I'm back from a farm-machinery brand that sells through dealers to spraying contractors and rice growers. They want an electric multirotor drone that broadcasts seed and fertiliser, and that can also spray. They expect to take 30,000 a year.

**Load.** It carries 50 kg of grains of 0.5 to 5 mm. It must put out at least 60 kg a minute over a 6 m swath, and stay up for 5 minutes with the full load. The first delivery is the spreading fit. The spray tank is a separate job that takes the grain's place, but the spray outlets stay on the aircraft and are fed by an 8 mm hose on each side.

**Size and mass.** Ready to fly with its battery and no load, it should weigh 51 kg, because two people lift it. It takes off from a pad 3.5 m square. Folded, it must be no wider than 1 m to go into a van. One person folds it in the field, without tools. Sacks are emptied into it by hand, so the filling edge may stand no higher than 950 mm.

**Supply and surroundings.** The contractors' chargers are for 52.22 V packs, and a pack must change in the field without tools. The drone works in dust and at night, close to trees and wires, and has to see them ahead and behind. It's hosed down every evening with fertiliser still on it, so they ask for IP56. Dealers do the repairs, so an arm or a motor has to come off with ordinary tools.

**Money and our shop.** The aim is 6,000 euros at our gate, with one battery. We're a casting and moulding house. We have no metal-welding line and won't get one for this job, and final assembly is done by hand with screwdrivers.

## Design

## Lifting 101 kg from a 3.5 m pad

The aircraft may weigh 51 kg and carries 50 kg, so I size for 101 kg, or 991 N.

Four single rotors would be the simplest. Each would have to hold 248 N. I estimate that my blade needs 8.3 N m at 1510 rpm for half of that, so by proportion a single rotor needs about 17 N m all the time. That calls for a much bigger motor, and one failure drops a corner.

Eight rotors in a flat ring can be 1.02 m across on this pad, with 6.5 m² of disc. But that means eight arms to unfold and eight hinges to pay for. I take four arms with two rotors each, one above the other and turning opposite ways. Rotors of 1372 mm give 5.9 m², a little less, for half the hinges. The rotor axes stand about 1452 mm apart lengthwise and 1683 mm across at the front, so with the rotors' lean the aircraft covers 2.84 by 3.07 m.

The motor is a direct-drive outrunner. At 48 rpm per volt it gives 0.2 N m per ampere: 15 N m at 77 A, and 10 N m without end, against the 8.3 needed. I buy the stator and magnet ring and build them into our own die-cast base and bell. Two 6805 bearings carry the shaft. A wave washer preloads them with 250 N, above the rotor's peak thrust of 124 × 15 / 8.3 = 224 N.

The price settles the blade. Carbon-filled nylon would be stiffer, but we need 480,000 blades a year, so I mould them in PA6-GF30. They pay for it in thickness: 6.5 mm to about 60% of the span. I estimate flutter from 2300 rpm, against 2030 rpm at full torque. That margin is thin and needs a whirl test. The speed controllers are set to cap it at 2030, as an unloaded motor would head for 2500 rpm.

## Filling from above

Sacks are tipped in from above, so nothing may stand over the hopper. The battery therefore goes behind it, which also balances a full load. About the middle of the rotors, the grain pulls forward by 50 kg × 43.6 mm and the pack pulls aft by 12 kg × 172.4 mm, and these nearly cancel.

Round the hopper I need an open rectangle, without welding. Two extruded aluminium beams of 70 × 76 mm lie across, front and rear, and two 30 × 70 mm tubes join them. At each corner a die-cast fork closes the beam's end with four M6 screws, laps the side tube with four M5 bolts and carries the arm. The forks need four casting tools, but they replace every welded joint. The side tubes rise 12° to the rear, so the rear beam lies 114 mm higher than the front one.

The hopper is blow-moulded HDPE with a 2.2 mm wall. It rests on three load cells, so the pilot sees what is left. The skids are bent 28 mm aluminium tube in bolted sockets.

## Arms that fold by hand

At peak, two rotors lift 448 N. At the end of the arm's root, 575 mm inboard of the rotor axis, that bends the tube with 258 N m. A carbon tube of 50 mm with a 2 mm wall has a section modulus of 3480 mm³, so it sees 74 MPa. The same tube in aluminium would weigh 0.55 kg instead of 0.32. With four arms that's nearly a kilogram, so this is the one place where I pay for carbon. An insulating glass ply keeps it off the aluminium, which wet fertiliser would otherwise corrode.

At the hinge the moment is 448 N × 0.7 m = 314 N m. The fork's cheeks stand 70 mm apart between their middles, which makes 4.5 kN in each from lift alone. The fold axis is nearly upright, so lift hardly tries to fold the arm. The front arms swing back and down beside the side tubes and the rear ones forward and up, each into a moulded cradle.

A loose pin would be cheaper than a latch, but it gets lost and leaves play. I use a toggle with 3 kN in its link, which presses the root onto its stop. Shut, its link lies 2.6 mm past the handle's pivot. It takes 7.7 N m to open, or 55 N at the grip, and I expect about 90 N with friction. A sprung catch hooks over the tip. Friction plates give 21 N m, while a 7 kg arm on its leaning axis asks for about 8, so a half-folded arm stays put.

The blades fold on M8 bolts between PTFE washers.

## Getting the grain out

A 260 mm disc with vanes throws the grain. At 70 kg a minute and 550 rpm it needs 1.17 kg/s × (0.13 m)² × 57.6 rad/s = 1.14 N m. The bought gear motor gives 1.5, and also turns a stirrer through a further 25:1.

A toothed acetal gate under the throat sets the flow. A full head of grain presses with some 4.6 kPa on 139 cm² of it, or 64 N. With friction of 0.3 below and 0.4 above, at a radius of 50 mm, that's 2.2 N m. The servo's 0.7 N m becomes 2.6 through 24 and 90 teeth, and its peak of 1.2 becomes 4.5 for jammed grains. The spreader twists onto the throat and one knob locks it.

The atomizers are bought units of 0.1 N m. They hang on moulded lances under the pods, with hose and lead inside the lower motor's hollow shaft.

## Current, cables and hoses

The battery is a bought 14-cell module of 30 Ah and 345 A in our own moulded case. It slides down two rails onto blade contacts under a thumb latch. Two copper posts lead from there to the power board behind the rear beam. AWG10 leads run through the beams, side tubes, forks and arm tubes to a speed controller beside each motor, with 50 mm of slack for folding. A tee with a check valve under each side tube takes the 8 mm hose.

Two bought rotating radars, on the nose and under the rear crossbar, look through dust. Cameras and two lamps serve close work and the night.

## Building and repairing it

Beams, tubes and forks come first, then skids, boards and load cells. Each motor is built on the bench on its own foot, and each arm gets its motors and controllers before it's hung on its M10 bolt. Blades, lances, shells, hopper and battery follow, and cables go in along the way. A dealer takes a motor off by removing the pod's foam cover, unplugging the motor and undoing the four M5 screws in its foot. For a lower motor, the lance and its nut have to come off first.

## Against the brief

- **Payload of 50 kg:** met for torque, at 8.9 N m of a lasting 10. The hopper should hold about 70 litres, still to be measured. That's enough for urea at 0.75 kg a litre, but rice seed at about 0.58 needs 86, so the hopper must grow.
- **Mass of 51 kg:** missed. The pieces add up to about 56 kg, with 2.5 kg of wire beside. Take-off is then 108 kg and hover takes 8.9 N m, still under 10. With the pack out, two people lift 58.5 − 12 = 46.5 kg. I'll ask the buyer if that will do; if not, arms and body must lose 7.5 kg.
- **Five minutes loaded:** to be tested. At 108 kg I expect 284 A, which empties 30 Ah in 6.3 minutes.
- **Pad of 3.5 m:** met, at 3.07 m.
- **Folded width of 1 m:** met, at about 890 mm.
- **Filling edge under 950 mm:** met, at 840 mm with its seal.
- **60 kg a minute over 6 m:** to be tested. I expect 70 kg a minute over 7 m.
- **52.22 V and tool-free pack change:** met by the 14-cell pack, its rails and its thumb latch. I still have to ask whether the chargers' plugs fit its blade socket.
- **Spray outlets and 8 mm hoses:** met on the aircraft's side.
- **Folding by one person without tools:** met on level ground. The front arms go first. With only the rear ones folded and the battery out, I estimate the centre of mass at (14 kg × 677 mm + 14 kg × 350 mm + 18.5 kg × 15 mm) / 46.5 kg = 315 mm ahead of the rotors' middle. Feet bent straight back under the front legs would end at 274 mm and tip it onto its nose, so the skids curl forward first and their shoes reach 368 mm. With only the front ones folded it lies some 290 mm aft, and the rear shoes reach 337 mm. On ground that falls more than about 5° toward the nose, or 4° toward the tail, it would still tip, so the skids must reach further both ways.
- **Seeing obstacles ahead and behind, in dust and at night:** to be tested.
- **IP56:** missed for now, test to follow. The controllers are gasketed, but the power and cable boards are only varnished, under drained covers. Their plugs stay open, so both need gasketed housings with sealed cable entries; their heat is to be worked out. The scale, lamps and upper cameras also need sealed plugs. Open seams would let the hose into the battery, so its lid, keypad and socket are bedded in silicone, and a vent with a membrane lets the case breathe.
- **Dealer repair, and no metal welding:** met. An arm comes off by one M10 and one M6 bolt, once its leads and hose are unplugged and drawn out.
- **Final assembly by hand:** missed with screwdrivers alone. Screws and nuts take hex keys and spanners, and the motors' bearings and shafts need a bench press, which must be planned.
- **30,000 a year:** served by castings, mouldings and extrusions for most pieces.
- **6,000 euros:** not costed, which needs quotes before release. The glass-filled blades, four arms instead of eight, and carbon in the arms only all serve it.

One weakness remains. If a motor fails under full load, its partner gives some 224 N where an even share is 265. Six rotors could carry 1060 N / 6 = 177 N each: the partner, one opposite and the four between. But the pods lean 5° for yaw, so that split leaves 353 N × 1.09 m × sin 5° = 34 N m turning the aircraft. Each rotor also needs 11.8 N m, over the lasting 10, and holding the heading as well can take 14.7, just under the peak of 15. So the flight controller must be set to put level flight before heading and to land at once, which needs a tethered test before release.

Still missing from the model that follows:

- **Holds up release:** sealed boards and plugs, longer skids, the larger hopper, its lid, and a hold-down, as it only rests on its load cells.
- **Waits for the buyer:** the mass, and the plug that the chargers need.

design.py (build123d, millimetres) builds the pieces and their assembly, and ends with product, the parts list, where each made piece names the folder of its shop programs. Its other words: bodies: what moves as one, the first standing still; joins: how the copies of a body hold; joints: a tree, each at 0 in the pose drawn; flexible: thin and springy; stops: copies that meet at the end of a range; loops: pins that close a linkage; couples: gears, screws, belts and cables; order: each copy with the way it comes from, and how far; show: about six seconds of the product at work; limbs: a latch, tab or flap that bends as part of its piece; carries: the load of its use; yearly: how many are made in a year; spec: the ratings, loads, sizes and flows of such a product; drives: what moves each axis; tools: tool points with their payload; balances: it walks, flies, swims or balances; unit: two parts of one bought reducer or screw; harnesses: wires and cables with their ends, holds and runs, cut to length. Part 1 of 5:

FILE: design.py
"""Coaxial eight-rotor agricultural drone with four lances and its spreading payload. Nose toward -x."""
import contextlib
import math
from collections import namedtuple

from build123d import *


# ---------------------------------------------------------------- standard parts
PITCH = {2: 0.4, 3: 0.5, 4: 0.7, 5: 0.8, 6: 1, 8: 1.25, 10: 1.5, 18: 1}  # ISO 261; M18 is fine
CAP_HEAD = {2: (3.8, 1.5), 3: (5.5, 2.5), 4: (7, 3), 5: (8.5, 4), 6: (10, 5)}  # ISO 4762: head, key
HEX_HEAD = {8: (13, 5.3), 10: (16, 6.4)}  # ISO 4017: across flats, height
LOCKNUT = {4: (7, 3.2, 5), 5: (8, 4.7, 6.2), 6: (10, 5.2, 7), 8: (13, 6.8, 9.2), 10: (16, 8.4, 11.4)}  # ISO 7040
BEARING_BORE, BEARING_D, BEARING_W, BEARING_RACE = 25, 37, 7, 28.8  # 6805
CIRCLIP_GROOVE_D, CIRCLIP_GROOVE_W, CIRCLIP_T = 23.9, 1.3, 1.2  # DIN 471, 25
WASHER_M8_T, CONICAL_M6_T = 1.6, 1.5  # ISO 7089, DIN 6796
STOCK = 0.4  # left on die castings where they are machined

VOLTS, MOTOR_AMPS, PHASE_AMPS, PEAK_AMPS = 52.22, 32, 35, 77  # a motor's supply and phases in hover with a full hopper, and its supply at 4000 W

# ---------------------------------------------------------------- airframe
FRAME_W, FRAME_H, FRAME_HALF = 70, 76, 243  # section of the front and rear frames, half their length
FRAME_WALL, FRAME_ROOF, FRAME_FLOOR = 4, 4, 5  # one diameter of thread for their screws
PORT_X, PORT_Z, PORT_BOSS = 28, 20, 11  # screw ports along the frames
FRONT_X, FRONT_Z = -338, 512
REAR_X, REAR_Z = 269, 626
SIDE_W, SIDE_H = 30, 70
SIDE_WALL, SIDE_FLANGE = 1.8, 4
SIDE_Y = FRAME_HALF - SIDE_W / 2
SIDE_RUN = REAR_X - FRONT_X - FRAME_W
SIDE_SLOPE = math.degrees(math.atan2(REAR_Z - FRONT_Z, SIDE_RUN))
SIDE_LENGTH = math.hypot(SIDE_RUN, REAR_Z - FRONT_Z)
SIDE_BOLTS, SIDE_BOLT_Z, FORK_TAIL = (54, 82), 25, 92  # from the tube's end
CRUSH_SLEEVE_D = 8  # round each bolt through a side tube
CABLE_WINDOW_Y, CABLE_WINDOW, WINDOW_R = 170, (70, 27), 5  # in the frames' outer walls
# Foam grommets: the diameter and place of each hole
GROMMET_T, GROMMET_GRIP = 6, 1.2
WINDOW_HOLES = {"front": (12.8, -9, -2), "rear": (12.8, 11, 2), "signals": (8, 27, 0), "trunk": (6, -26, 6), "detector": (3.5, -26, -6)}
FORK_HOLES = {"power": (12.8, 0, 0), "signals": (8, 0, 15), "aerial": (3, -11, 12)}
BUNG_X, BUNG_HOLES = -70, {"power": (12.8, 0, -12.5), "hose": (8, 0, 2.5), "signals": (8, 0, 15)}

SKID_D, SKID_WALL, SKID_BEND, SKID_Y = 28, 2, 62, 202  # the rear legs stand 20 clear of the lower blades' tips
SHOE_T, SHOE_LENGTH, SHOE_X = 2.5, 32, (-358, 314.5)  # rubber shoes under the skids; the front ones keep it off its nose while only the rear arms are folded
SKID_LOW = SKID_D / 2 + SHOE_T
SKID_PATH = [(-334, FRONT_Z - FRAME_H / 2), (-362, 181.75), (-527, SKID_LOW), (-219, SKID_LOW), (-114, 110), (174, 110), (268, SKID_LOW),
             (397, SKID_LOW), (399, 165), (259, REAR_Z - FRAME_H / 2)]
SOCKET_FLOOR, SOCKET_LENGTH, SOCKET_FLANGE, SOCKET_SCREW = 14, 62, 5, (27, 13)
CROSSBAR_D, CROSSBAR_WALL, CROSSBAR_Z = 20, 1.5, (245, 272)
CROSSBAR_HALF = SKID_Y - 20
TEE_SCREWS, TEE_BOLT, TEE_WEB, TEE_GAP = [(22, 21), (-21, -6)], 50, 4, 0.4
CRADLE_X, CRADLE_DROP, CRADLE_OUT, CRADLE_W = (-142, 52), 68.5, 66, 28

# ---------------------------------------------------------------- arms
ARMS = [(0, 1), (0, -1), (1, -1), (1, 1)]
HINGE_X, HINGE_Y, HINGE_Z = (-305, 236), 287, (504, 631)  # front, rear
HINGE_BACK, HINGE_OUT = (9, 7.5), (6.5, 0)  # lean of the fold axis
ARM_SWEEP = (36, 43)  # from square to the side
FOLD = (123, 130.5)  # until the tube lies in its cradle
POD_TWIST, POD_DIHEDRAL = 5, 3.5  # about the arm, for yaw authority; and toward the body
FRONT_ROLL = 16  # of a front root against its pod
ARM_LENGTH, ARM_OFFSET, ARM_D, ARM_WALL = 700, 14, 50, 2  # pivot to rotor axis; tube beside the pivot
ARM_SEAT = ARM_D + 0.3  # with an epoxy bond line of 0.15
STOP_X, ROOT_FLANGE, ROOT_END = 42, 6, 125
ROOT_SCREW_X, ROOT_LAND = 85, 30.4  # two screws clock the tube in its root and back up the bond
GUSSET_ANGLE, GUSSET_R, GUSSET_T = 55, 50, (5, 2.5)  # a rib backs each corner of the flange that the latch presses on its stop
LUG_Z, FRICTION_T, FRICTION_BORE, CHEEK_T = 31, 1, 10.4, 6
LUG_CORNER = 1  # radius at the milled foot of each lug
LUG_GAP = 50  # a spacer fills it, so that the pivot's nut loads the friction plates: 4 kN give 21 N m
PLATE_END, PLATE_TURN, PLATE_PEGS, PEG_D = 34, 12, [(24, 11), (24, -11)], 3  # each friction plate is pegged to its lug
CHEEK_Z = LUG_Z + FRICTION_T + 0.04  # the pivot's nut draws this play shut
FORK_Z = CHEEK_Z + CHEEK_T
FORK_BASE, FORK_PAD, FORK_RELIEF = 6, (9, 8), 3  # the base; under the frame's screws, front and rear; grooves behind the cheeks
FORK_FOOT = -26  # the cheeks are milled down to here
STOP_RELIEF = [(STOP_X, 39), (29, 55, 3.5), (48, 45.5)]  # a round groove parts each cheek's stop from the handle's ear
CHEEK_RAMP = [(-56, -84), (-44, -84), (-28, -26.5, 15)]  # a rear fork's lower cheek runs out along its tail, past the first bolts
LATCH_Y, HANDLE_X, LINK_X, HANDLE_REACH, PAST_CENTRE = 56, 44, 88, 110, 2  # 3 kN in the link take 90 N at the handle to open
LATCH_GIVE = 0.05  # degrees that the hinge springs while its latch passes centre
HANDLE_BACK, HANDLE_END, HANDLE_WIDE, HANDLE_SLIM = 14.8, 130, 31.5, 20
TONGUE_END, TONGUE_W, TONGUE_T = 158, 26, 3  # the handle's tip, with a ribbed rubber sleeve
SLEEVE_X, SLEEVE_RIBS, SLEEVE_PITCH = HANDLE_END + 1, 7, 3
# A collar on the tube carries the safety catch, a finger that hooks over the handle's tip until a thumb bends it aside
COLLAR_X, COLLAR_W, COLLAR_WALL, FINGER_W, FINGER_T, HOOK_Y, HOOK, CATCH_OPEN = 203, 20, 2.5, 16, 2.2, 51.7, 3.2, 9
EAR_Z, EYE_R, EYE_REACH = 9, 8, 28
KNEE_D, KNEE_PLAY = 16, 0.1  # 150 MPa beside its thread at 3 kN
KNEE = (HANDLE_X + HANDLE_REACH * math.cos(math.radians(PAST_CENTRE)), LATCH_Y - HANDLE_REACH * math.sin(math.radians(PAST_CENTRE)))
LINK_LENGTH = math.hypot(KNEE[0] - LINK_X, KNEE[1] - LATCH_Y)
LINK_ANGLE = math.degrees(math.atan2(KNEE[1] - LATCH_Y, KNEE[0] - LINK_X))
ROD_HEX, ROD_THREAD, ROD_AF, ROD_X = 14, 20, 10, 44
ROD_ENDS = (6, 8)  # in the knee and in the eye: two pitches in place of a right and a left hand
PAD_X = 56
DETECTOR_AT = (24, 28)

# ---------------------------------------------------------------- pods and motors (z from the motor's foot)
MOUNT_Z, MOUNT_LENGTH, MOUNT_HALF, MOUNT_PLATE, MOUNT_WEB, MOUNT_LAND = 56, 60, 31, 5, (13, 17), 30
MOUNT_SCREW_X, MOUNT_BOSS = 18, 13  # the boss carries the lance's thread
# Each motor is screwed to its foot on the bench; the foot straddles the mount and is screwed on from the sides
MOUNT_TOP, FOOT_LEG, FOOT_PLAY, FOOT_DROP, FOOT_SCREW_X, FOOT_SCREW_Z = MOUNT_Z - MOUNT_PLATE, 3.5, 0.05, 16, (-8, 24), 43
FOOT_SIDE = MOUNT_WEB[1] + FOOT_LEG
HOSE_BUSH_Z = -31  # guards hose and lead where they leave the tube
MOTOR_SCREW = (16, 25)
BASE_D, BASE_T, HUB_D, HUB_SHOULDER, HUB_TOP, HUB_BORE = 108, 4, 45, 14, 44, 34
BEARING_Z, BEARING_SEAT = (7, HUB_TOP - BEARING_W), BEARING_D - 0.015  # a light press fit
STATOR_D, STATOR_H, SLOTS, POLES, AIR_GAP, PHASE_LEAD_R = 100, 33, 24, 28, 0.5, 43
BELL_D, RING_BORE, RING_Z, BELL_Z, BELL_HUB_TOP = 110, 106, (8, 50), (49, 53), 60
SHAFT_Z, SHAFT_BORE, SHAFT_COLLAR, SHAFT_SEAT, SHAFT_PRESS = (2, 76), 20, 28, 24.975, 25.04
FAN_D, FAN_Z, FAN_VANES, FAN_SCREW_R = 132, (58, 60), 24, 44
FAN_SCREW_ANGLES = (60, 120, 240, 300)
PIVOT_R, BOSS_TOP, WASHER_T, ROOT_T, BUSH_D = 40, 62, 1, 12, 12
BLADE_Z = BOSS_TOP + WASHER_T + ROOT_T / 2
WAVE_H = 1  # wave washers as fitted, 1.6 free: each takes up its stack's scatter and keeps its preload
CLAMP_Z = BOSS_TOP + 2 * WASHER_T + ROOT_T + WAVE_H
BUSH_H = CLAMP_Z - BOSS_TOP  # the bolt draws down solid on it
CLAMP_T, CLAMP_RING = 7, 40
CIRCLIP_Z = BEARING_Z[0] - WAVE_H  # upper flank of its groove
STOW_SPLAY, SWING_SPLAY = ((-5, 6), (3, 8)), 80  # of folded blades from their arm, front and rear, upper and lower; and while a rear arm swings
BLADE_FOLD = (-124, 126.5)  # back and ahead, until the blade meets the clamp
ROTOR_D = 1372
# Blade sections at even steps from root to tip: leading edge, trailing edge, pitch angle, thickness, rise.
# They are solid and keep the thickest wall that the mould packs out to two thirds of the span; outboard their mass lies at 39% of the chord.
# In moist nylon (6 GPa) flutter begins above 2300 rpm and divergence at 3450, against 2030 rpm at full torque
BLADE_T = 6.5
BLADE = [(11.5, -11.5, 0, BLADE_T, 0), (18, -24, 7, BLADE_T, 1), (28, -43, 14, BLADE_T, 2.5), (33, -54, 16, BLADE_T, 4), (33, -56, 15, BLADE_T, 5.5),
         (31, -53, 13.5, BLADE_T, 7), (29, -49, 12, BLADE_T, 8), (27, -45, 11, BLADE_T, 9), (24, -41, 10, BLADE_T, 10), (22, -38, 9.5, 6.4, 10.5),
         (19, -34, 9, 5.8, 11), (17, -31, 8.5, 5, 11.5), (15, -28, 8, 4, 12), (12, -24, 7, 3, 12)]
BLADE_START, BLADE_END = 9, ROTOR_D / 2 - PIVOT_R
BLADE_STEP = (BLADE_END - BLADE_START) / (len(BLADE) - 1)
# Along the chord: the share of the thickness in the aerofoil, and in the shank, whose full section runs out into it
FOIL, SHANK_RUN = [(1, 0, 0), (0.62, 0.5, 0.9), (0.28, 0.99, 0.96), (0.09, 0.8, 0.9), (0.02, 0.38, 0.55)], 9
TRAILING_EDGE, CAMBER = 0.8, 0.04
ROTOR_POSE = [(-30, 37, 12), (25, 4, -4), (-10, 14, 37), (-19, 0, 0), (-15, 16, -16), (37, -3, 4), (-44, -13, 13), (41, 0, 0)]

# Foam cover sections: height, centre along the arm, half length, half width.
POD_OUTSIDE = [(-73, 0, 61, 61), (-30, 15, 78, 73), (30, 15, 78, 73), (73, 0, 61, 61)]
POD_INSIDE = [(-74, 0, 56.5, 56.5), (-66, 0, 56.5, 56.5), (-28, 15, 70, 65), (28, 15, 70, 65), (66, 0, 56.5, 56.5), (74, 0, 56.5, 56.5)]
POD_SNOUT, POD_SCREW, POD_SHOULDER = -61, (-23, 41), 16
POD_SCREW_SEAT = MOUNT_WEB[1] + POD_SHOULDER

ESC_X, ESC_Y, ESC_L, ESC_W = -121, 30, 114, 62  # middle of a speed controller's rim on the pod
TUB_WALL, ESC_DEPTH, MODULE_DEPTH, FIN_H, FIN_PITCH, TUB_EAR, TUB_DRAFT = 2, 18, 16, 8, 6, 3, 2.5
GASKET_T, TUB_FOOT, PORT_H = 1.2, 0.8, 15  # feet under the ears stop the gasket's squeeze at a third
ESC_EARS, ESC_PORT = (38, 35), 53
ESC_BOARD, BOARD_T, ESC_BOARD_Z = (106, 54), 1.6, 14  # its solder side stands 4 off the roof
ESC_SCREWS = [(-17.5, 24), (38, -6), (-49.5, 23.5), (-49.5, -23.5)]  # as the board sees them
PAD_SIZE, PAD_AT, PAD_T, PAD_SQUEEZE = (38, 33), (6, -7.5), 2, 0.4  # between the bridge and the housing's pedestal
HEADER_X, HEADER_Z = (45, 64), 7  # from its pins to its sockets' mouths
BRACKET_Y = ESC_Y - TUB_FOOT
LENS = (50, 19.6, 9)
AERIAL_X, AERIAL_H = 420, 55  # under the front right arm, 45 clear of the lower blades at full thrust

LANCE_D, LANCE_BORE, LANCE_TOP, LANCE_NUT, LANCE_THREAD = 18, 13, 165, 18, 14  # down from the pod's middle
LANCE_STEM, LANCE_DROP, LANCE_OFFSET, LANCE_WALL = (20, 40), (84, 150), 72, 2.5  # front, rear
LANCE_BOSS_D, LANCE_BOSS_Y = 15, 22  # a ring on each flank
ATOMIZER_D, ATOMIZER_H, ATOMIZER_DISC = 42, 62, 58
ATOMIZER_WELL = 26  # its sealed snap-in plug lies sunk in its top

# ---------------------------------------------------------------- nose and tail (about the middle of their frame)
SHELL_WALL, SHELL_EDGE = 2.2, 10
# Centres of the rounded corners, on the right side.
NOSE = [(-158, 58, 46), (-122, 152, 34), (-120, 158, 22), (-30, 212, 20), (135, 234, 52), (135, 192, 88), (135, 85, 116),
        (-126, 55, -92), (-92, 118, -102), (10, 190, -106), (135, 200, -112)]
NOSE_SEAM = [(-170, 66), (-FRAME_W / 2, 40)]  # between mask and deck, seen from the side
NOSE_CHIN, DECK_END = [(-FRAME_W / 2, -32), (-47, -78), (-96, -120)], (120, 58)
DECK_SCREW, MASK_SCREW, BROW_SCREW, BROW_Z = (0, 186), (229, 8), (-106, 84), 53
# A hood over each upper camera: centres of its rounded corners, about its middle plane
HOOD, HOOD_Y, HOOD_EDGE, EYE_D = [(-122, 7, 58), (-112, 4.5, 76), (-84, 4.5, 70), (-80, 7, 58)], 52, 5, 10
LAMP_Y, LAMP_Z, LAMP_W, LAMP_H, LAMP_BACK, LAMP_EAR = 112, 14, 54, 28, -108, 34
LAMP_FACE, STEREO_BASE = (-38, 21), 114  # the lamp's face ahead of its back, and how far it looks out
BEZEL_W, BEZEL_H, MASK_PANEL, MASK_PANEL_DEPTH = 5, 1.2, [(46, 36, 6), (-46, 36, 6), (-36, -88, 6), (36, -88, 6)], 0.5
TAIL = [(-60, 98, 70), (85, 88, 67), (-60, 196, 44), (45, 194, 41), (116, 128, 42), (124, 80, 48),
        (-60, 208, -14), (52, 205, -14), (124, 136, -14), (132, 84, -14), (-60, 165, -50), (45, 162, -50), (100, 100, -50)]
TAIL_SEAM, TAIL_SCREW, TRAY_SCREW, SEAM_SCREWS = -14, (18, 112), (22, 120), [(100, 129), (100, -129)]
TAIL_FRONT = [(-90, 260), (-30, 260), (-30, 112, 8), (-4, 90, 8)]  # what is left free ahead of the cover's front wall, seen from above
COVER_RIM = [(-33, FRAME_H / 2 + 1), (FRAME_W / 2 + 1, FRAME_H / 2 + 1), (FRAME_W / 2 + 4, TAIL_SEAM), (160, TAIL_SEAM)]
TRAY_RIM = [(8, -FRAME_H / 2 - 7), (FRAME_W / 2 + 2, -FRAME_H / 2 - 7), (FRAME_W / 2 + 4, TAIL_SEAM - 0.3), (160, TAIL_SEAM - 0.3)]
ANTENNA_AT = (8, 162)
RADAR_X, RADAR_D, RADAR_BASE_H, RADOME_H, RADOME_WALL = -27, 106, 68, 117, 2
RADAR_FEET = [(4, 68), (46, 50)]
RADAR_SPIGOT, SCANNER_SCREW = RADAR_D - 2 * RADOME_WALL - 0.2, 26
REAR_RADAR_DROP, REAR_RADAR_Y, HANGER_W, STAY_W = 88, -62, 26, 14
TRAY_EARS, TRAY_SIZE, CABLE_BOARD = (115, 30), (220, 70, 14), (212, 62)
CABLE_BOARD_SCREWS, CABLE_BOARD_Z = [(x, y) for x in (-100, 0, 100) for y in (-26, 26)], 8
MODULE_Y, MODULE_L, MODULE_W, MODULE_EARS, MODULE_PORT = 125, 64, 60, (20, 34), 36
AVIONICS_BOARD, AVIONICS_X, AVIONICS_SCREWS, RADIO_CARD = (46, 52), -5, (18, 21), (56, 52)
DAMPER_Z, DAMPER_LIP, DAMPER_NECK = 10, 2, 4  # the avionics board floats in four silicone grommets
PORT_HOLES = {"Throttles": (3.9, 7, 6), "Commands": (3, -10, 6)}
CAMERA_BRACKET_W, STEREO_AT, GIMBAL_AT, GIMBAL_DROP = 64, (-102, -76), (-82, -106), 40
POWER_BOARD, POWER_BOARD_T, POWER_BOARD_X, POWER_SCREWS = (190, 100), 2.4, 45, (34, 32)
POST_Y, POST_D = 14, 12
TERMINAL_D, TERMINAL_FLANGE, TERMINAL_H = 12, (22, 2), 3  # copper bushes, soldered into the power board

# ---------------------------------------------------------------- battery (about the middle of its seam)
BATTERY_AT, BATTERY_L, BATTERY_W, CASE_H, LID_H, CASE_WALL = (166, 0, 647), 114, 284, 249, 43, 2.5
SHOULDER_H, BLADE_NOTCH = 17, 47  # the case stands on the rails by a boxed shoulder on each side
RAIL_X, RAIL_Y, RAIL_TOP, RAIL_LENGTH, RAIL_SCREWS = 22, 152, BATTERY_AT[2] - SHOULDER_H, 120, (-30, -5)
CATCH_X, CATCH_DROP, CATCH_HOOK, LID_FLANGE = (32, 44), 20, 3, 3.5  # the latch on the left rail
CATCH_W, CATCH_T, CATCH_Z, CATCH_BEND = 24, 2.2, (-CATCH_DROP - 6, 42), 5.5
GRIP_POCKET, GRIP_BAR, GRIP_SCREWS = (84, 120, 30), (24, 190, 14), (73, 86)
KEYPAD, KEYPAD_Y = (56, 22), -112
BATTERY_SCREWS = [(x, s * 146.5) for x in (-42, 44) for s in (1, -1)]

# ---------------------------------------------------------------- hopper (heights from the floor)
HOPPER_WALL, HOPPER_EDGE, HOPPER_BLEND, SEAT_EDGE, HOPPER_TOP = 2.2, 20, 4.5, 10, 838
HOPPER_CROWN = [(-246, 0, 575), (-242, 96, 575), (-246, 0, 772), (-242, 96, 772), (-80, 214, 772), (-80, 214, 700),
                (42, 221, 772), (42, 221, 700), (80, 182, 772), (80, 182, 700), (85, 0, 772), (85, 0, 660),
                (-226, 0, 796), (-222, 88, 796), (-74, 198, 796), (36, 205, 796), (66, 174, 796), (70, 0, 796),
                (-100, 170, 585), (40, 168, 630), (70, 140, 640)]
HOPPER_TRUNK = [(-224, 0, 690), (-220, 94, 690), (-88, 179, 690), (30, 179, 690), (75, 150, 690), (79, 0, 690),
                (-224, 0, 385), (-220, 94, 385), (-88, 179, 280), (30, 179, 268), (75, 150, 275), (79, 0, 245),
                (-35, 0, 225), (15, 50, 228), (60, 0, 225)]
HOPPER_BELLY = [(20, 170, 362), (112, 140, 364), (138, 0, 370), (20, 170, 290), (112, 140, 320), (138, 0, 315), (88, 120, 270), (20, 0, 255), (92, 0, 255)]
HOPPER_MOUTH = [(-226, 0, 200), (-222, 106, 25), (-76, 208, 40), (40, 214, 30), (80, 176, 25), (84, 0, 200)]
# Pressed-in panels: two corners of the wall that they lie in, then their outline along that wall and in height.
HOPPER_PANELS = [((-242, 96), (-80, 214), [(28, 758), (122, 758), (112, 715), (38, 685)]),
                 ((-220, 94), (-88, 179), [(95, 470), (166, 470), (166, 343), (100, 365)]),
                 ((-88, 179), (30, 179), [(-9, 469), (45, 469), (40, 362), (-9, 342)])]
PANEL_DEPTH, LID_HOLE_Y, LID_HOLE_Z = 5, 41, 828
SIDE_SEAT, FRONT_SEAT = (50, SIDE_Y, 652), (-254, 0, 520)  # on the load cells
THROAT_R, THROAT_RING, THROAT_Z, THROAT_LUG = 64, 2.5, 176, (70, 173.5, 190)
LUG_W, KNOB_TIP = 22, 65  # the knob's tip enters a lug by 5

# ---------------------------------------------------------------- spreader (heights from the floor)
SPREADER_X, SPREADER_WALL = 15, 3
SKIRT_R, SKIRT_Z, CASING_R, FLOOR_Z, CASING_SEAM, COLLAR_R, COLLAR_TOP = 180, 68, 106, 111, 120, 75, 193
DRIVE_BOX, DRIVE_BOX_TOP = (43, 148), 200
GEAR_MODULE, GATE_TEETH, PINION_TEETH, GEAR_T, BACKLASH = 2, 90, 24, 4, 0.3
PINION_Y = GEAR_MODULE * (GATE_TEETH + PINION_TEETH) / 2
GATE_Z, GATE_BOSS_D, GATE_TRAVEL, OUTLET = FLOOR_Z + 0.2, 40, 60, (30, 67, 52)  # outlet radii and angle
DRIVE_Z, DRIVE_H, DRIVE_SCREW = GATE_Z + GEAR_T + 0.3, 58, 9
SERVO_Z, SERVO_EARS = 119, (32, 122)
SPINNER_D, SPINNER_Z, SPINNER_HUB = 260, 50, 24
STIRRER_RATIO = 25  # turns of the disc to one of the stirrer
BUCKLE_W, BUCKLE_PIN = 44, (112, 115)
KNOB_Z = 184


# ================================================================ the boards' sockets
# Each is: kind, x, y and angle on its board
Socket = namedtuple("Socket", "kind x y angle nets")
BUS = ["+12V", "GND", "CANH", "CANL"]
NOSE_BUS, RADAR_BUS, TAIL_BUS, ANTENNA_BUS, SPREADER_BUS, PUMP_BUS = ([rail, *BUS[1:]] for rail in ("+12VS", "+12VF", "+12VR", "+12VB", "VSPREAD", "VFRONT"))
LAMP_NETS = ["+12VL", "DIM"]
THROTTLES = [f"PWM{n}" for n in range(1, 9)] + [f"FOLD{n}" for n in range(1, 5)]
COMMANDS = [*BUS, "LAMP", "TX", "RX"]
POWER_TRUNK = ["VNOSE", "GND", "VFRONT", "GND"]
BRIDGE = ["E+", "E-", "S+", "S-"]
HEADER_PINS = {"supply": (9, 7, 3.3), "phases": (7.5, 6.4, 3.3), "signals": (2, 1.5, 0.8)}  # pitch, land and hole
SIGNAL_TRUNK = ["CANH", "CANL", "PWM3", "PWM7", "PWM4", "PWM8", "FOLD3", "FOLD4", "+12VB", "GND"]


def header_pins(socket):
    """Across the controller's board, from pin 1 on."""
    return [socket.y + HEADER_PINS[socket.kind][0] * ((len(socket.nets) - 1) / 2 - k) for k in range(len(socket.nets))]


def arm_nets(n):
    """Upper controller, lower controller and atomizer of arm n."""
    return [f"PWM{n}", *BUS[1:], f"PWM{n + 4}", *BUS[1:], f"VAT{n}", *BUS[1:]]


def detector_nets(n):
    return [*(TAIL_BUS if n > 2 else NOSE_BUS)[:2], f"FOLD{n}"]


SOCKETS = {
    "Controller board": {"J1": Socket("supply", 48.5, -16.5, 0, ["GND", "VBAT"]),
                         "J2": Socket("signals", 48.5, -2, 0, ["PWM", "SGND", *BUS[2:]]),
                         "J3": Socket("phases", 48.5, 14.5, 0, ["U", "V", "W"])},
    "Avionics board": {"J1": Socket("GH side", 10, -7, 90, THROTTLES), "J2": Socket("GH side", 10, 10, 90, COMMANDS)},
    "Power board": {
        # J11 to J18 feed motors 1 to 8.
        **{f"J{11 + k + 4 * lower}": Socket("XT90", side * 81.5, (23.2 if rear else -23.2) + (-11.6 if lower else 11.6), 180 + 90 * side, ["GND", "VBAT"])
           for k, (rear, side) in enumerate(ARMS) for lower in (0, 1)},
        "J23": Socket("Micro-Fit", -56, 22, 90, arm_nets(3)), "J24": Socket("Micro-Fit", 56, 22, 270, arm_nets(4)),
        "J33": Socket("GH", -54, 44, 0, detector_nets(3)), "J34": Socket("GH", 54, 44, 0, detector_nets(4)),
        "J3": Socket("Micro-Fit", -56, -12, 90, POWER_TRUNK), "J4": Socket("Micro-Fit", 56, -12, 270, SIGNAL_TRUNK),
        "J5": Socket("GH", -40, 44, 0, ANTENNA_BUS), "J6": Socket("GH", 40, 44, 0, ANTENNA_BUS),  # positioning antennas
        "J7": Socket("Micro-Fit", 56, -38, 270, SPREADER_BUS), "J8": Socket("GH", -56, -40, 0, TAIL_BUS)},  # spreader, rear radar
    "Cable board": {
        "J21": Socket("Micro-Fit", -64, -18, 0, arm_nets(1)), "J22": Socket("Micro-Fit", 68, -18, 0, arm_nets(2)),
        "J31": Socket("GH", -43, -21, 0, detector_nets(1)), "J32": Socket("GH", 47, -21, 0, detector_nets(2)),
        "J3": Socket("Micro-Fit", 57, 3, 0, POWER_TRUNK), "J4": Socket("Micro-Fit", -62, 5, 0, SIGNAL_TRUNK),
        "J6": Socket("GH", 24, 5, 90, RADAR_BUS),  # nose radar
        "J7": Socket("Micro-Fit", -94, -12, 0, PUMP_BUS),  # the spray tank's pumps, free while the hopper is in
        "J8": Socket("GH", -26, -15, 0, NOSE_BUS),  # scale
        "J9": Socket("GH", 92, 15, 0, LAMP_NETS), "J10": Socket("GH", -92, 15, 0, LAMP_NETS),  # lamps
        "J11": Socket("GH", 72, 24, 0, THROTTLES), "J12": Socket("GH", 50, 24, 0, ["+12VA", *COMMANDS[1:]]),  # avionics
        "J13": Socket("GH", -66, 24, 0, ["+12VA", "GND", "TX", "RX"]),  # radio
        "J14": Socket("GH", 30, -15, 0, NOSE_BUS), "J15": Socket("GH", -6, -13, 0, NOSE_BUS),  # stereo bar and gimbal
        "J16": Socket("GH", -42, 22, 0, NOSE_BUS), "J17": Socket("GH", 34, 22, 0, NOSE_BUS)},  # upper cameras
}


# ================================================================ features
ADD, CUT, KEEP = Mode.ADD, Mode.SUBTRACT, Mode.INTERSECT
UP, DOWN, AFT, FORE, RIGHT, LEFT = (0, 0, 1), (0, 0, -1), (1, 0, 0), (-1, 0, 0), (0, 1, 0), (0, -1, 0)
BOTH = (1, -1)
Hole = namedtuple("Hole", "at along d depth tap ream", defaults=(0, False))  # tap: depth of the thread, whose size is d
Gate = namedtuple("Gate", "at out pull width depth")


def polar(r, angle):
    return r * math.cos(math.radians(angle)), r * math.sin(math.radians(angle))


def slope(angle):
    return math.tan(math.radians(angle))


def corners(x, y):
    return [(x, y), (-x, y), (-x, -y), (x, -y)]


def level(along, at):
    """The sketch plane across an axis. Its coordinates are (y, z), (x, z) or (x, y)."""
    return {"x": Plane.YZ.offset(at), "y": Plane.XZ.offset(-at), "z": Plane.XY.offset(at)}[along]


def facing(at, way, x_dir=None):
    """The place at a point whose z runs along way."""
    return Plane(at, x_dir=x_dir, z_dir=way).location


def spot(place, *point):
    return (place * Pos(*point)).position


def heading(place, way):
    return spot(place, *way) - place.position


def outline(points):
    """A polygon; a third number rounds that corner."""
    flat = [p[:2] for p in points]
    clockwise = sum(a[0] * b[1] - a[1] * b[0] for a, b in zip(flat, flat[1:] + flat[:1])) < 0
    with BuildSketch() as sketch:
        Polygon(*(flat[::-1] if clockwise else flat), align=None)
        for x, y, radius in (p for p in points if len(p) == 3):
            fillet(sketch.vertices().sort_by_distance((x, y, 0))[0], radius)
    return sketch.sketch


def symmetric(points):
    """Half an outline, and its mirror image across the first axis."""
    return points + [(p[0], -p[1], *p[2:]) for p in points[::-1] if p[1]]


def oblong(length, width, radius=0, spots=((0, 0),), angle=0):
    with BuildSketch() as sketch:
        with Locations(*spots):
            if radius:
                RectangleRounded(length, width, radius, rotation=angle)
            else:
                Rectangle(length, width, rotation=angle)
    return sketch.sketch


def discs(d, spots=((0, 0),)):
    with BuildSketch() as sketch:
        with Locations(*spots):
            Circle(d / 2)
    return sketch.sketch


def spokes(r0, r1, width, count, start=0):
    with BuildSketch() as sketch:
        with PolarLocations((r0 + r1) / 2, count, start):
            Rectangle(r1 - r0, width)
    return sketch.sketch


def windows(r0, r1, spoke, count, bosses=None):
    """The openings of a wheel, between its spokes."""
    with BuildSketch() as sketch:
        Circle(r1)
        Circle(r0, mode=CUT)
        add(spokes(r0 / 2, r1 + 1, spoke, count), mode=CUT)
        if bosses:
            add(bosses, mode=CUT)
        fillet([v for v in sketch.vertices() if abs(v.Y) > 0.01], 1.5)
    return sketch.sketch


def pad(sketch, start, end, draft=0, along="z", mode=ADD):
    """Extrudes a sketch from start to end along an axis; it narrows by the draft on its way."""
    plane = level(along, start)
    way = (level(along, end).origin - plane.origin).normalized()
    if way.dot(plane.z_dir) < 0:
        sketch, plane = sketch.mirror(Plane.XZ), Plane(plane.origin, plane.x_dir, way)
    faces = [f if f.normal_at().dot(way) > 0 else -f for f in (plane * sketch).faces()]
    return extrude(faces, abs(end - start), dir=way, taper=draft, mode=mode)


def turned(profile, place=Location(), mode=ADD):
    """Revolves (radius, height) points about the z of a place."""
    return revolve((place * (Plane.XZ * outline(profile))).faces(), Axis(place.position, heading(place, UP)), mode=mode)


def ring(bore, d, z0, z1, place=Location(), mode=ADD):
    return turned([(bore / 2, z0), (d / 2, z0), (d / 2, z1), (bore / 2, z1)], place, mode)


def drill(holes):
    """Drilled holes with their points; threads stand at the major diameter."""
    tools = []
    for h in holes:
        r = (h.d - PITCH[h.d]) / 2 if h.tap else h.d / 2
        mouth = [(h.d / 2, -0.5), (h.d / 2, h.tap), (r, h.tap)] if h.tap else [(r, -0.5)]
        tools.append(turned([(0, -0.5), *mouth, (r, h.depth), (0, h.depth + 0.6 * r)], facing(h.at, h.along), Mode.PRIVATE))
    add(tools, mode=CUT)


def pebble(points, radius, mirrored=True):
    """A faceted body whose edges are rounded by radius about the given corners."""
    with BuildPart() as body:
        ConvexPolyhedron(symmetric(points) if mirrored else points)
        offset(amount=radius, kind=Kind.ARC)
    return body.part


def blend(body, radius=0.8):
    """Rounds the inside corners of a casting."""
    sides = {}
    for face in body.faces():
        for edge in face.edges():
            sides.setdefault(edge, []).append((face.normal_at(edge @ 0.5), edge % 0.5))
    fillet([edge for edge, s in sides.items() if s[0][0].cross(s[-1][0]).dot(s[0][1]) < -0.2], radius)


def gate_land(gate):
    """The flat on a rim at which the gate is cut off"""
    extrude(facing(gate.at, gate.out, gate.pull) * oblong(gate.depth, gate.width), 1, dir=-Vector(gate.out))


def common(first, second):
    """What two extrusions share; each is given by the words of pad."""
    with BuildPart() as body:
        pad(*first)
        pad(*second, mode=KEEP)
    return body.part


def gear_outline(teeth, start):
    """Involute teeth of 20 degrees, with half of the backlash."""
    pitch_r = GEAR_MODULE * teeth / 2
    base, root, tip = pitch_r * math.cos(math.radians(20)), pitch_r - 1.25 * GEAR_MODULE, pitch_r + GEAR_MODULE
    involute = lambda r: math.sqrt(max((r / base) ** 2 - 1, 0)) - math.acos(min(base / r, 1))
    half = lambda r: math.degrees((math.pi * GEAR_MODULE - BACKLASH) / (4 * pitch_r) + involute(pitch_r) - involute(r))
    with BuildSketch() as sketch:
        with BuildLine():
            for middle in (start + k * 360 / teeth for k in range(teeth)):
                for s in BOTH:
                    ThreePointArc(*[polar(r, middle + s * half(r)) for r in (max(root, base), pitch_r, tip)])
                    if base > root:
                        Line(*[polar(r, middle + s * half(r)) for r in (root, base)])
                Line(polar(tip, middle - half(tip)), polar(tip, middle + half(tip)))
                Line(polar(root, middle + half(root)), polar(root, middle + 360 / teeth - half(root)))
        make_face()
    return sketch.sketch


# ================================================================ the skeleton
FRONT, REAR = Pos(FRONT_X, 0, FRONT_Z), Pos(REAR_X, 0, REAR_Z)
SIDES = {s: Pos((FRONT_X + REAR_X) / 2, s * SIDE_Y, (FRONT_Z + REAR_Z) / 2) * Rot(0, -SIDE_SLOPE, 0) for s in BOTH}
SPREADER = Pos(SPREADER_X, 0, 0)
BATTERY, RAILS = Pos(*BATTERY_AT), Pos(*BATTERY_AT[:2], RAIL_TOP)
BATTERY_CATCH = RAILS * Pos(sum(CATCH_X) / 2, -RAIL_Y - 3, 0) * Rot(0, 0, 180)


def fork_place(rear, side):
    """On the fold axis: x outward, y toward the latch."""
    axis = Vector(slope(HINGE_BACK[rear]), side * slope(HINGE_OUT[rear]), 1).normalized()
    out = Vector(0, side, 0) - axis * (side * axis.Y)
    return facing((HINGE_X[rear], side * HINGE_Y, HINGE_Z[rear]), axis * (-side if rear else side), out)


def tube_place(rear, side):
    """Where the arm tube meets the rotor axis: x out along the arm."""
    hinge = fork_place(rear, side) * Rot(0, 0, ARM_SWEEP[rear])
    along = heading(hinge, AFT)
    upright = facing(spot(hinge, ARM_LENGTH, ARM_OFFSET, 0), Vector(UP) - along * along.Z, along)
    return upright * Rot(POD_TWIST * (side if rear else -side), 0, 0)


def pod_place(rear, side):
    """Between the two motors: z up the rotor axis."""
    return tube_place(rear, side) * Rot(0, -POD_DIHEDRAL, 0)


def leg_lean(rear):
    (x0, z0), (x1, z1) = SKID_PATH[:-3:-1] if rear else SKID_PATH[:2]
    return math.degrees(math.atan2(x1 - x0, z0 - z1))


def leg_place(rear, y, z=None):
    """On a skid's leg at height z (its top, if none), z up the leg."""
    x0, z0 = SKID_PATH[-rear]
    drop = 0 if z is None else z0 - z
    return Pos(x0 + drop * slope(leg_lean(rear)), y, z0 - drop) * Rot(0, -leg_lean(rear), 0)


def cradle_place(rear, side):
    """On the side tube's outer face: x outward, y toward the folded arm, z along it."""
    x = CRADLE_X[rear]
    toward = Vector(slope(HINGE_BACK[rear]), 0, 1) * (1 if rear else -1)
    at = (x, side * FRAME_HALF, FRONT_Z + (x - FRONT_X - FRAME_W / 2) * slope(SIDE_SLOPE))
    return facing(at, Vector(0, side, 0).cross(toward), (0, side, 0))


# ================================================================ standard parts
def hexagon(across):
    return outline([polar(across / math.sqrt(3), 60 * k) for k in range(6)])


def shank(d, length):
    return [(0, -length), (0.4 * d, -length), (d / 2, 0.1 * d - length), (d / 2, 0)]


def make_cap_screw(d, length):
    head, key = CAP_HEAD[d]
    with BuildPart() as screw:
        turned([*shank(d, length), (head / 2, 0), (head / 2, 0.9 * d), (0.45 * head, d), (0, d)])
        pad(hexagon(key), d, 0.45 * d, mode=CUT)
    return screw.part


def make_hex_bolt(d, length):
    across, height = HEX_HEAD[d]
    with BuildPart() as bolt:
        turned([*shank(d, length), (0, 0)])
        pad(hexagon(across), 0, height)
    return bolt.part


def make_tapping_screw(length):
    with BuildPart() as screw:
        turned([(0, -length), (0.3, -length), (1.45, 2.3 - length), (1.45, 0), (2.75, 0), (2.75, 1.4), (1.8, 2.4), (0, 2.4)])
        pad(spokes(0, 1.4, 0.7, 4), 2.4, 1.1, mode=CUT)
    return screw.part


def make_locknut(d):
    across, body, height = LOCKNUT[d]
    with BuildPart() as nut:
        pad(hexagon(across), 0, body)
        turned([(0, body), (0.47 * across, body), (0.4 * across, height), (0, height)])
        pad(discs(d), 0, height, mode=CUT)
    return nut.part


def make_sleeve(bore, d, height):
    """A washer, a bush or the ring of a bearing."""
    with BuildPart() as sleeve:
        ring(bore, d, 0, height)
    return sleeve.part


def make_pivot_spacer():
    with BuildPart() as spacer:
        ring(10.3, 14, 0.03, LUG_GAP - 0.03)
        chamfer(spacer.edges().filter_by(GeomType.CIRCLE), 0.4)
    return spacer.part


def make_dowel(d, length):
    with BuildPart() as pin:
        pad(discs(d), 0, length)
        chamfer(pin.edges().filter_by(GeomType.CIRCLE), 0.1 * d)
    return pin.part


def make_jam_nut():
    with BuildPart() as nut:
        pad(hexagon(13), 0, 4)
        pad(discs(8), 0, 4, mode=CUT)
    return nut.part


def make_shoulder_screw():
    with BuildPart() as screw:
        turned([*shank(4, POD_SHOULDER + 8)[:-1], (2, -POD_SHOULDER), (2.5, -POD_SHOULDER), (2.5, 0), (4.5, 0), (4.5, 3.6), (4.1, 4), (0, 4)])
        pad(hexagon(2.5), 4, 1.8, mode=CUT)
    return screw.part


def make_insert(d, length):
    with BuildPart() as insert:
        ring(d, d + 1, -length, 0)
    return insert.part


def make_circlip():
    with BuildPart() as clip:
        ring(CIRCLIP_GROOVE_D, 28.6, 0, CIRCLIP_T)
        pad(oblong(6, 2, spots=[(13, 0)]), 0, CIRCLIP_T, mode=CUT)
    return clip.part


def make_standoff():
    with BuildPart() as standoff:
        pad(hexagon(7), 0, POWER_BOARD_X - FRAME_W / 2)
        turned([*shank(4, 6), (0, 0)])
        pad(discs(4), POWER_BOARD_X - FRAME_W / 2, 2, mode=CUT)
    return standoff.part


def make_latch_pad():
    with BuildPart() as foot:
        turned([(0, 0), (6, 0), (5.05, -3), (0, -3)])
    return foot.part


# ================================================================ airframe
def frame_section():
    with BuildSketch() as section:
        RectangleRounded(FRAME_W, FRAME_H, 2)
        with Locations((0, (FRAME_FLOOR - FRAME_ROOF) / 2)):
            RectangleRounded(FRAME_W - 2 * FRAME_WALL, FRAME_H - FRAME_FLOOR - FRAME_ROOF, 1, mode=CUT)
        add(oblong(PORT_BOSS + 1, PORT_BOSS, 4, corners(PORT_X + 0.5, PORT_Z)))
        add(discs(6 - PITCH[6], corners(PORT_X, PORT_Z)), mode=CUT)
    return section.sketch


def frame_windows(rear):
    """Cable ways as (wall, y, across, length, width), where wall is the way that the wall faces"""
    inner, outer = (FORE, AFT) if rear else (AFT, FORE)
    ways = [(inner, s * SIDE_Y, 0, 25, 25) for s in BOTH]
    ways += [(outer, s * CABLE_WINDOW_Y, 0, *CABLE_WINDOW) for s in BOTH]
    ways += [(DOWN, s * 160, -12 if rear else 0, 40, 30) for s in BOTH]
    return ways + ([(inner, 0, 0, 52, 26), (outer, 0, 0, 52, 26)] if rear else [])


def frame_taps(rear):
    """The tapped holes in a frame's walls, by what they hold."""
    roof = lambda spots, d=4: [Hole((x, y, FRAME_H / 2), DOWN, d, 8, 6) for x, y in spots]
    floor = lambda spots, d=4: [Hole((x, y, -FRAME_H / 2), UP, d, 9, 7) for x, y in spots]
    wall = lambda s, spots: [Hole((s * FRAME_W / 2, y, z), (-s, 0, 0), 4, 8.5, 6.5) for y, z in spots]
    pair = lambda x, y: [(x, y), (x, -y)]
    taps = {"socket": floor([(x, s * SKID_Y + y) for s in BOTH for x, y in corners(*SOCKET_SCREW)], 5)}
    if rear:
        return taps | {"rail": wall(-1, [(s * (RAIL_Y + 20), z) for s in BOTH for z in RAIL_SCREWS]),
                       "connector": wall(-1, [(34, 0), (-34, 0)]),
                       "board": wall(1, corners(POWER_SCREWS[0], POWER_SCREWS[1])),
                       "antenna": roof([(ANTENNA_AT[0] + 18 * t, s * (ANTENNA_AT[1] - 22)) for s in BOTH for t in BOTH], 3),
                       "cover": roof(pair(*TAIL_SCREW)),
                       "tray": floor(pair(*TRAY_SCREW))}
    return taps | {"tray": wall(-1, corners(*TRAY_EARS)),
                   "mask": wall(-1, corners(*MASK_SCREW)),
                   "cell": wall(1, [(18, -4), (-18, -4)]),
                   "radar": roof([(RADAR_X + x, s * y) for x, y in RADAR_FEET for s in BOTH]),
                   "module": roof([(x, s * MODULE_Y + y) for s in BOTH for x, y in corners(*MODULE_EARS)], 3),
                   "deck": roof(pair(*DECK_SCREW)),
                   "camera": floor(pair(-8, 20)),
                   "scale": floor([(0, 60), (0, 130)])}


def frame_ports():
    return [Hole((x, s * FRAME_HALF, z), (0, -s, 0), 6, 26, 22) for s in BOTH for x, z in corners(PORT_X, PORT_Z)]


def frame(rear):
    with BuildPart() as beam:
        pad(frame_section(), -FRAME_HALF, FRAME_HALF, along="y")
        for wall, y, across, length, width in frame_windows(rear):
            if wall == DOWN:
                pad(oblong(width, length, WINDOW_R, [(across, y)]), -FRAME_H / 2, FRAME_FLOOR + 0.5 - FRAME_H / 2, mode=CUT)
            else:
                pad(oblong(length, width, WINDOW_R, [(y, across)]), wall[0] * FRAME_W / 2, wall[0] * (FRAME_W / 2 - 5), along="x", mode=CUT)
        drill(frame_ports() + sum(frame_taps(rear).values(), []))
    return beam.part


def make_front_frame():
    return frame(0)


def make_rear_frame():
    return frame(1)


def side_bolts(rear):
    return [((SIDE_LENGTH / 2 - u) * (1 if rear else -1), w * SIDE_BOLT_Z) for u in SIDE_BOLTS for w in BOTH]


SEAT_ON_TUBE = spot(SIDES[1].inverse(), *SIDE_SEAT)
VALVE_ALONG, VALVE_EAR = 70, 28  # from the middle of the side tube
CELL_SCREWS, CELL_END, CELL_LEAD = (-54, -44), -60, -82  # from the hopper's seat to the load cell's screws, its end and the hole for its lead


def side_tube_holes():
    cradles = [spot(SIDES[1].inverse() * cradle_place(rear, 1), *h.at) for rear in (0, 1) for h in cradle_holes()]
    bolts = side_bolts(0) + side_bolts(1) + [(p.X, p.Z) for p in cradles]
    holes = [Hole((x, SIDE_W / 2, z), LEFT, CRUSH_SLEEVE_D, SIDE_W + 2, ream=True) for x, z in bolts]
    holes += [Hole((SEAT_ON_TUBE.X + x, 0, SIDE_H / 2), DOWN, 4, 8, 6) for x in CELL_SCREWS] + [Hole((SEAT_ON_TUBE.X + CELL_LEAD, 0, SIDE_H / 2), DOWN, 12, 6)]
    return holes + [Hole((VALVE_ALONG + s * VALVE_EAR, 0, -SIDE_H / 2), UP, 4, 8, 6) for s in BOTH]


def side_section():
    with BuildSketch() as section:
        RectangleRounded(SIDE_W, SIDE_H, 3)
        RectangleRounded(SIDE_W - 2 * SIDE_WALL, SIDE_H - 2 * SIDE_FLANGE, 1, mode=CUT)
    return section.sketch


def make_side_tube():
    lean = SIDE_H * slope(SIDE_SLOPE)
    with BuildPart() as tube:
        pad(side_section(), -SIDE_LENGTH, SIDE_LENGTH, along="x")
        pad(outline([(a * SIDE_LENGTH / 2 + b * lean, b * SIDE_H) for a, b in corners(1, 1)]), -SIDE_W, SIDE_W, along="y", mode=KEEP)
        drill(side_tube_holes())
    return tube.part


def fork_holes(rear, side):
    """By what goes in them, in the fork's own coordinates."""
    local, sweep = fork_place(rear, side).inverse(), Rot(0, 0, ARM_SWEEP[rear])
    inward, face = heading(local, (0, -side, 0)), side * (FRAME_HALF + FORK_BASE)
    below = side if rear else -side
    return {"frame": [Hole(spot(local * (REAR if rear else FRONT), x, side * (FRAME_HALF + FORK_PAD[rear]), z), inward, 6.6, FORK_PAD[rear] + 2)
                      for x, z in corners(PORT_X, PORT_Z)],
            "tube": [Hole(spot(local * SIDES[side], x, face - side * SIDE_Y, z), inward, 5.5, 8) for x, z in side_bolts(rear)],
            "pins": [Hole((0, 0, FORK_Z), DOWN, 10.1, 2 * FORK_Z + 2, ream=True),
                     Hole(spot(sweep, HANDLE_X, LATCH_Y, FORK_Z), DOWN, 6.1, CHEEK_T + 2),
                     Hole(spot(sweep, HANDLE_X, LATCH_Y, -FORK_Z), UP, 6.1, CHEEK_T + 2)],
            "detector": [Hole(spot(sweep, *DETECTOR_AT, below * FORK_Z), (0, 0, -below), 3, 10, 8)]}


def fork_seat(rear, side):
    return Plane(fork_place(rear, side).inverse() * facing((0, side * FRAME_HALF, 0), (0, side, 0)))


def fork_gate(rear, side):
    seat = fork_seat(rear, side)
    return Gate(seat.offset(1.5).intersect(Axis((0, 88.8, 0), AFT)), RIGHT, seat.z_dir, 24, 3)

def fork(rear, side, cast):
    """Closes the frame's end, laps the side tube and carries the arm between two cheeks."""
    local, sweep = fork_place(rear, side).inverse(), Rot(0, 0, ARM_SWEEP[rear])
    swept = lambda x, y, *radius: (*tuple(spot(sweep, x, y, 0))[:2], *radius)
    on_tube = lambda u, w: tuple(spot(local * SIDES[side], (SIDE_LENGTH / 2 - u) * (1 if rear else -1), side * SIDE_W / 2, w))[1:]
    seat = fork_seat(rear, side)
    rim = [(6, -20, 12), swept(STOP_X, 1), *(swept(*p) for p in STOP_RELIEF), swept(54, 46, 4), swept(55, 63, 8), (-56, 85)]
    with BuildSketch() as base:
        add(oblong(124, 90, 6, [(27, 0)]))
        add(outline([on_tube(0, 33), (*on_tube(FORK_TAIL, 33), 6), (*on_tube(FORK_TAIL, -33), 6), on_tube(0, -33)]))
    with BuildPart() as screw_pad:
        pad(oblong(90, 2 * CHEEK_Z + 4, spots=[(29, 0)]), -56, -28, 2, "x")
        split(bisect_by=seat.offset(FORK_PAD[rear]), keep=Keep.BOTTOM)
    with BuildPart() as reliefs:
        pad(oblong(98, 4.4, 2, [(29, s * (CHEEK_Z + 2.7)) for s in BOTH]), -56, -32, 2, "x")
        split(bisect_by=seat.offset(FORK_RELIEF), keep=Keep.BOTTOM)
    with BuildPart() as body:
        pad(base.sketch, -56, -28, 2, "x")
        split(bisect_by=seat.offset(FORK_BASE), keep=Keep.BOTTOM)
        add(screw_pad.part)
        pad(oblong(40, 48, 10, [(33, 0)]), -28, -56, 3, "x", CUT)
        for s in BOTH:
            cheek = outline((CHEEK_RAMP if rear and s == side else [(-56, -32)]) + rim)
            wedge = outline([(40, s * (CHEEK_Z - 0.2)), (40, s * (FORK_Z + 0.2)), (-60, s * (FORK_Z + 1.5)), (-60, s * (CHEEK_Z - 1.3))])
            add(common((cheek, -50, 50), (wedge, -100, 100, 0, "y")))
        split(bisect_by=seat, keep=Keep.TOP)
        blend(body.part, 0.5)
        add(reliefs.part, mode=CUT)
        gate_land(fork_gate(rear, side))
        if not cast:
            pad(oblong(200, 2 * CHEEK_Z), FORK_FOOT, 50, along="x", mode=CUT)
            pad(oblong(200, 10, spots=[(0, s * (FORK_Z + 5)) for s in BOTH]), FORK_FOOT, 50, along="x", mode=CUT)
            drill(sum(fork_holes(rear, side).values(), []))
    return body.part


def make_right_front_fork(cast=False):
    return fork(0, 1, cast)


def make_left_front_fork(cast=False):
    return fork(0, -1, cast)


def make_left_rear_fork(cast=False):
    return fork(1, -1, cast)


def make_right_rear_fork(cast=False):
    return fork(1, 1, cast)


def grommet(sketch, holes):
    with BuildPart() as foam:
        pad(sketch, 0, GROMMET_T)
        for d, *at in holes.values():
            pad(discs(d, [tuple(at)]), 0, GROMMET_T, mode=CUT)
    return foam.part


def make_window_grommet():
    return grommet(oblong(CABLE_WINDOW[0] + 2 * GROMMET_GRIP, CABLE_WINDOW[1] + 2 * GROMMET_GRIP, WINDOW_R + GROMMET_GRIP), WINDOW_HOLES)


def make_fork_grommet():
    return grommet(oblong(39 + 2 * GROMMET_GRIP, 47 + 2 * GROMMET_GRIP, 11), FORK_HOLES)


def make_arm_bung():
    return grommet(discs(ARM_D - 2 * ARM_WALL + 2 * GROMMET_GRIP), BUNG_HOLES)


def socket_seat(rear):
    """The middle of the flange's face, as the socket sees it."""
    return leg_place(rear, 0).inverse() * (REAR if rear else FRONT) * Pos(0, 0, -FRAME_H / 2)


SOCKET_BOLT = (12 - SOCKET_LENGTH, 17)  # height of the cross bolt, and its seats to each side


def socket_holes(rear):
    seat = socket_seat(rear)
    holes = [Hole(spot(seat, x, y, 0), heading(seat, DOWN), 5.5, SOCKET_FLANGE + 1) for x, y in corners(*SOCKET_SCREW)]
    return holes + [Hole((0, 18, SOCKET_BOLT[0]), LEFT, 5.5, 37)]


def socket_gate(rear):
    return Gate(spot(socket_seat(rear), 0, 20.5, -1.2), RIGHT, heading(socket_seat(rear), UP), 10, 2.4)


def socket(rear, cast):
    seat = Plane(socket_seat(rear))
    middle, half = seat.origin.X, 35 * math.cos(math.radians(leg_lean(rear)))
    with BuildPart() as body:
        pad(oblong(2 * half + 2, 41, 6, [(middle - SOCKET_FLANGE / 2 * slope(leg_lean(rear)), 0)]), 16, -24, 1.5)
        split(bisect_by=seat.offset(-SOCKET_FLANGE), keep=Keep.TOP)
        turned([(0, 12), (18.3, 12), (SOCKET_BOLT[1] - 0.4, -SOCKET_LENGTH), (0, -SOCKET_LENGTH)])
        gussets = outline([(middle - half + 1, 16), (middle + half - 1, 16), (middle + half - 2, -16), (14, 4 - SOCKET_LENGTH),
                           (-14, 4 - SOCKET_LENGTH), (middle - half + 2, -6)])
        add(common((gussets, -4, 4, 0, "y"), (oblong(100, 5), 16, -SOCKET_LENGTH, 1)))
        split(bisect_by=seat, keep=Keep.BOTTOM)
        turned([(0, 12), (11.5, 12), (SKID_D / 2 - STOCK, -SOCKET_LENGTH), (0, -SOCKET_LENGTH)], mode=CUT)
        blend(body.part)
        gate_land(socket_gate(rear))
        if not cast:
            pad(discs(SKID_D + 0.2), -SOCKET_LENGTH, -SOCKET_FLOOR, mode=CUT)
            pad(discs(SKID_D + 1.2), -SOCKET_LENGTH, 1 - SOCKET_LENGTH, 45, mode=CUT)
            drill(socket_holes(rear))
    return body.part


def make_front_socket(cast=False):
    return socket(0, cast)


def make_rear_socket(cast=False):
    return socket(1, cast)


def skid_corners():
    ends = [spot(leg_place(rear, 0), 0, 0, -SOCKET_FLOOR) for rear in (0, 1)]
    return [ends[0], *(Vector(x, 0, z) for x, z in SKID_PATH[1:-1]), ends[1]]


def skid_holes():
    return [Hole(spot(leg_place(rear, 0), 0, SKID_D / 2, SOCKET_BOLT[0]), LEFT, 5.5, SKID_D + 1) for rear in (0, 1)]


def make_skid():
    points = skid_corners()
    with BuildPart() as skid:
        with BuildLine() as path:
            FilletPolyline(*points, radius=SKID_BEND)
        with BuildSketch(Plane(points[0], z_dir=points[1] - points[0])):
            Circle(SKID_D / 2)
            Circle(SKID_D / 2 - SKID_WALL, mode=CUT)
        sweep(path=path.line)
        drill(skid_holes())
    return skid.part


def shoe_section():
    with BuildSketch() as section:
        Circle(SKID_LOW)
        Circle(SKID_D / 2, mode=CUT)
        add(oblong(40, 20, spots=[(0, 13)]), mode=CUT)
    return section.sketch


def make_skid_shoe():
    with BuildPart() as shoe:
        pad(shoe_section(), -SHOE_LENGTH / 2, SHOE_LENGTH / 2, along="x")
    return shoe.part


def crossbar_holes():
    return [Hole((CROSSBAR_D / 2, s * (SKID_Y - TEE_BOLT), 0), FORE, 4.5, CROSSBAR_D + 1) for s in BOTH]


def make_crossbar():
    with BuildPart() as bar:
        ring(CROSSBAR_D - 2 * CROSSBAR_WALL, CROSSBAR_D, -CROSSBAR_HALF, CROSSBAR_HALF, facing((0, 0, 0), RIGHT))
        drill(crossbar_holes())
    return bar.part


TEE_BOSS = CROSSBAR_D / 2 + 3.5


def tee_holes():
    return [Hole((10, y, -z), FORE, 4, 14, 11.5) for y, z in TEE_SCREWS]


def make_tee_clamp(cast=False):
    """One half: the leg runs along z and the crossbar along y. Its screws go into the other half's bosses."""
    with BuildPart() as half:
        pad(discs(SKID_D + 6), -34, 34)
        pad(discs(CROSSBAR_D + 6), 0, 64, along="y")
        pad(outline(symmetric([(-27, 12, 5), (-10, 30), (28, 30, 6), (46, 8)])), 0, TEE_WEB, 2, "x")
        pad(discs(10, [(TEE_BOLT, 0)]), 0, TEE_BOSS, 2, "x")
        pad(discs(9, [(y, -z) for y, z in TEE_SCREWS]), 0, 10, 2, "x")
        pad(oblong(100, 64, spots=[(12, 0)]), TEE_GAP, 20, 2, "x", KEEP)
        pad(discs(SKID_D), -34, 34, mode=CUT)
        pad(discs(CROSSBAR_D), 0, 70, along="y", mode=CUT)
        pad(discs(4.8, TEE_SCREWS), TEE_WEB, 0, 2, "x", CUT)
        pad(discs(4.8, [(TEE_BOLT, 0)]), TEE_BOSS, 0, 0.6, "x", CUT)
        pad(discs(3.2, [(y, -z) for y, z in TEE_SCREWS]), 10, 0, 0.6, "x", CUT)
        if not cast:
            drill(tee_holes())
    return half.part


def cradle_holes():
    return [Hole((4, s * 24, 0), FORE, 5.5, 5) for s in BOTH]


def make_arm_cradle(cast=False):
    (x, y), r = (CRADLE_OUT + 2, CRADLE_DROP), ARM_D / 2 + 3
    cup = oblong(2 * r + 40, 2 * r + 7, r, [(x + 16.5, y)])
    parts = [oblong(4, 80, spots=[(2, 8)]), outline([(2, 30), (x - 2, y - r - 3), (x - 26, y + 8), (2, 46)]), cup]
    with BuildSketch() as pocket:
        add(outline([(4, 33.2), (x - 4, y - r - 0.5), (x - 24, y + 5.6), (4, 43.6)]))
        add(cup, mode=CUT)
        fillet(pocket.vertices().filter_by(lambda v: v.X < 5 or v.X > x - 20 or v.Y > y), 0.8)
    with BuildPart() as cradle:
        for s in BOTH:
            for part in parts:
                pad(part, 0, s * CRADLE_W / 2, 0.6)
        for s in BOTH:
            for part in (oblong(2 * r + 60, 2 * r, r - 3.5, [(x + 30, y)]), oblong(60, 80, spots=[(x + 38, y)]), pocket.sketch):
                pad(part, s * CRADLE_W / 2, 0, 0.6, mode=CUT)
        if not cast:
            drill(cradle_holes())
    return cradle.part


# ================================================================ arm and latch
def lug_outline():
    return outline([(STOP_X, -16), (-15, -14, 13), (-15, 13, 13), (STOP_X, 41)])


EAR_SLOPE = [(STOP_X, 44.5), (LINK_X - 4, LATCH_Y + 8)]  # clear of the handle's bolt
ROOT_GATE = Gate((STOP_X + 1.5, -17.6, 0), LEFT, AFT, 18, 3)


def root_screws():
    seat = ROOT_LAND - (ROOT_SCREW_X - STOP_X - ROOT_FLANGE) * slope(1)
    return [Hole((ROOT_SCREW_X, ARM_OFFSET, s * seat), Vector(-slope(1), 0, -s).normalized(), 4, 9, 7) for s in BOTH]


def plate_place(s):
    """Of the friction plate on a lug, z away from it."""
    return Rot(0, 0, PLATE_TURN) * Pos(0, 0, s * LUG_Z) * Rot(90 - 90 * s, 0, 0)


def root_holes():
    pegs = [Hole(spot(plate_place(s), *p, 0), (0, 0, -s), PEG_D, 4) for s in BOTH for p in PLATE_PEGS]
    return [Hole((0, 0, LUG_Z), DOWN, 10.1, 2 * LUG_Z + 2, ream=True),
            Hole((LINK_X, LATCH_Y, 14), DOWN, 6, 30, ream=True), *pegs, *root_screws()]
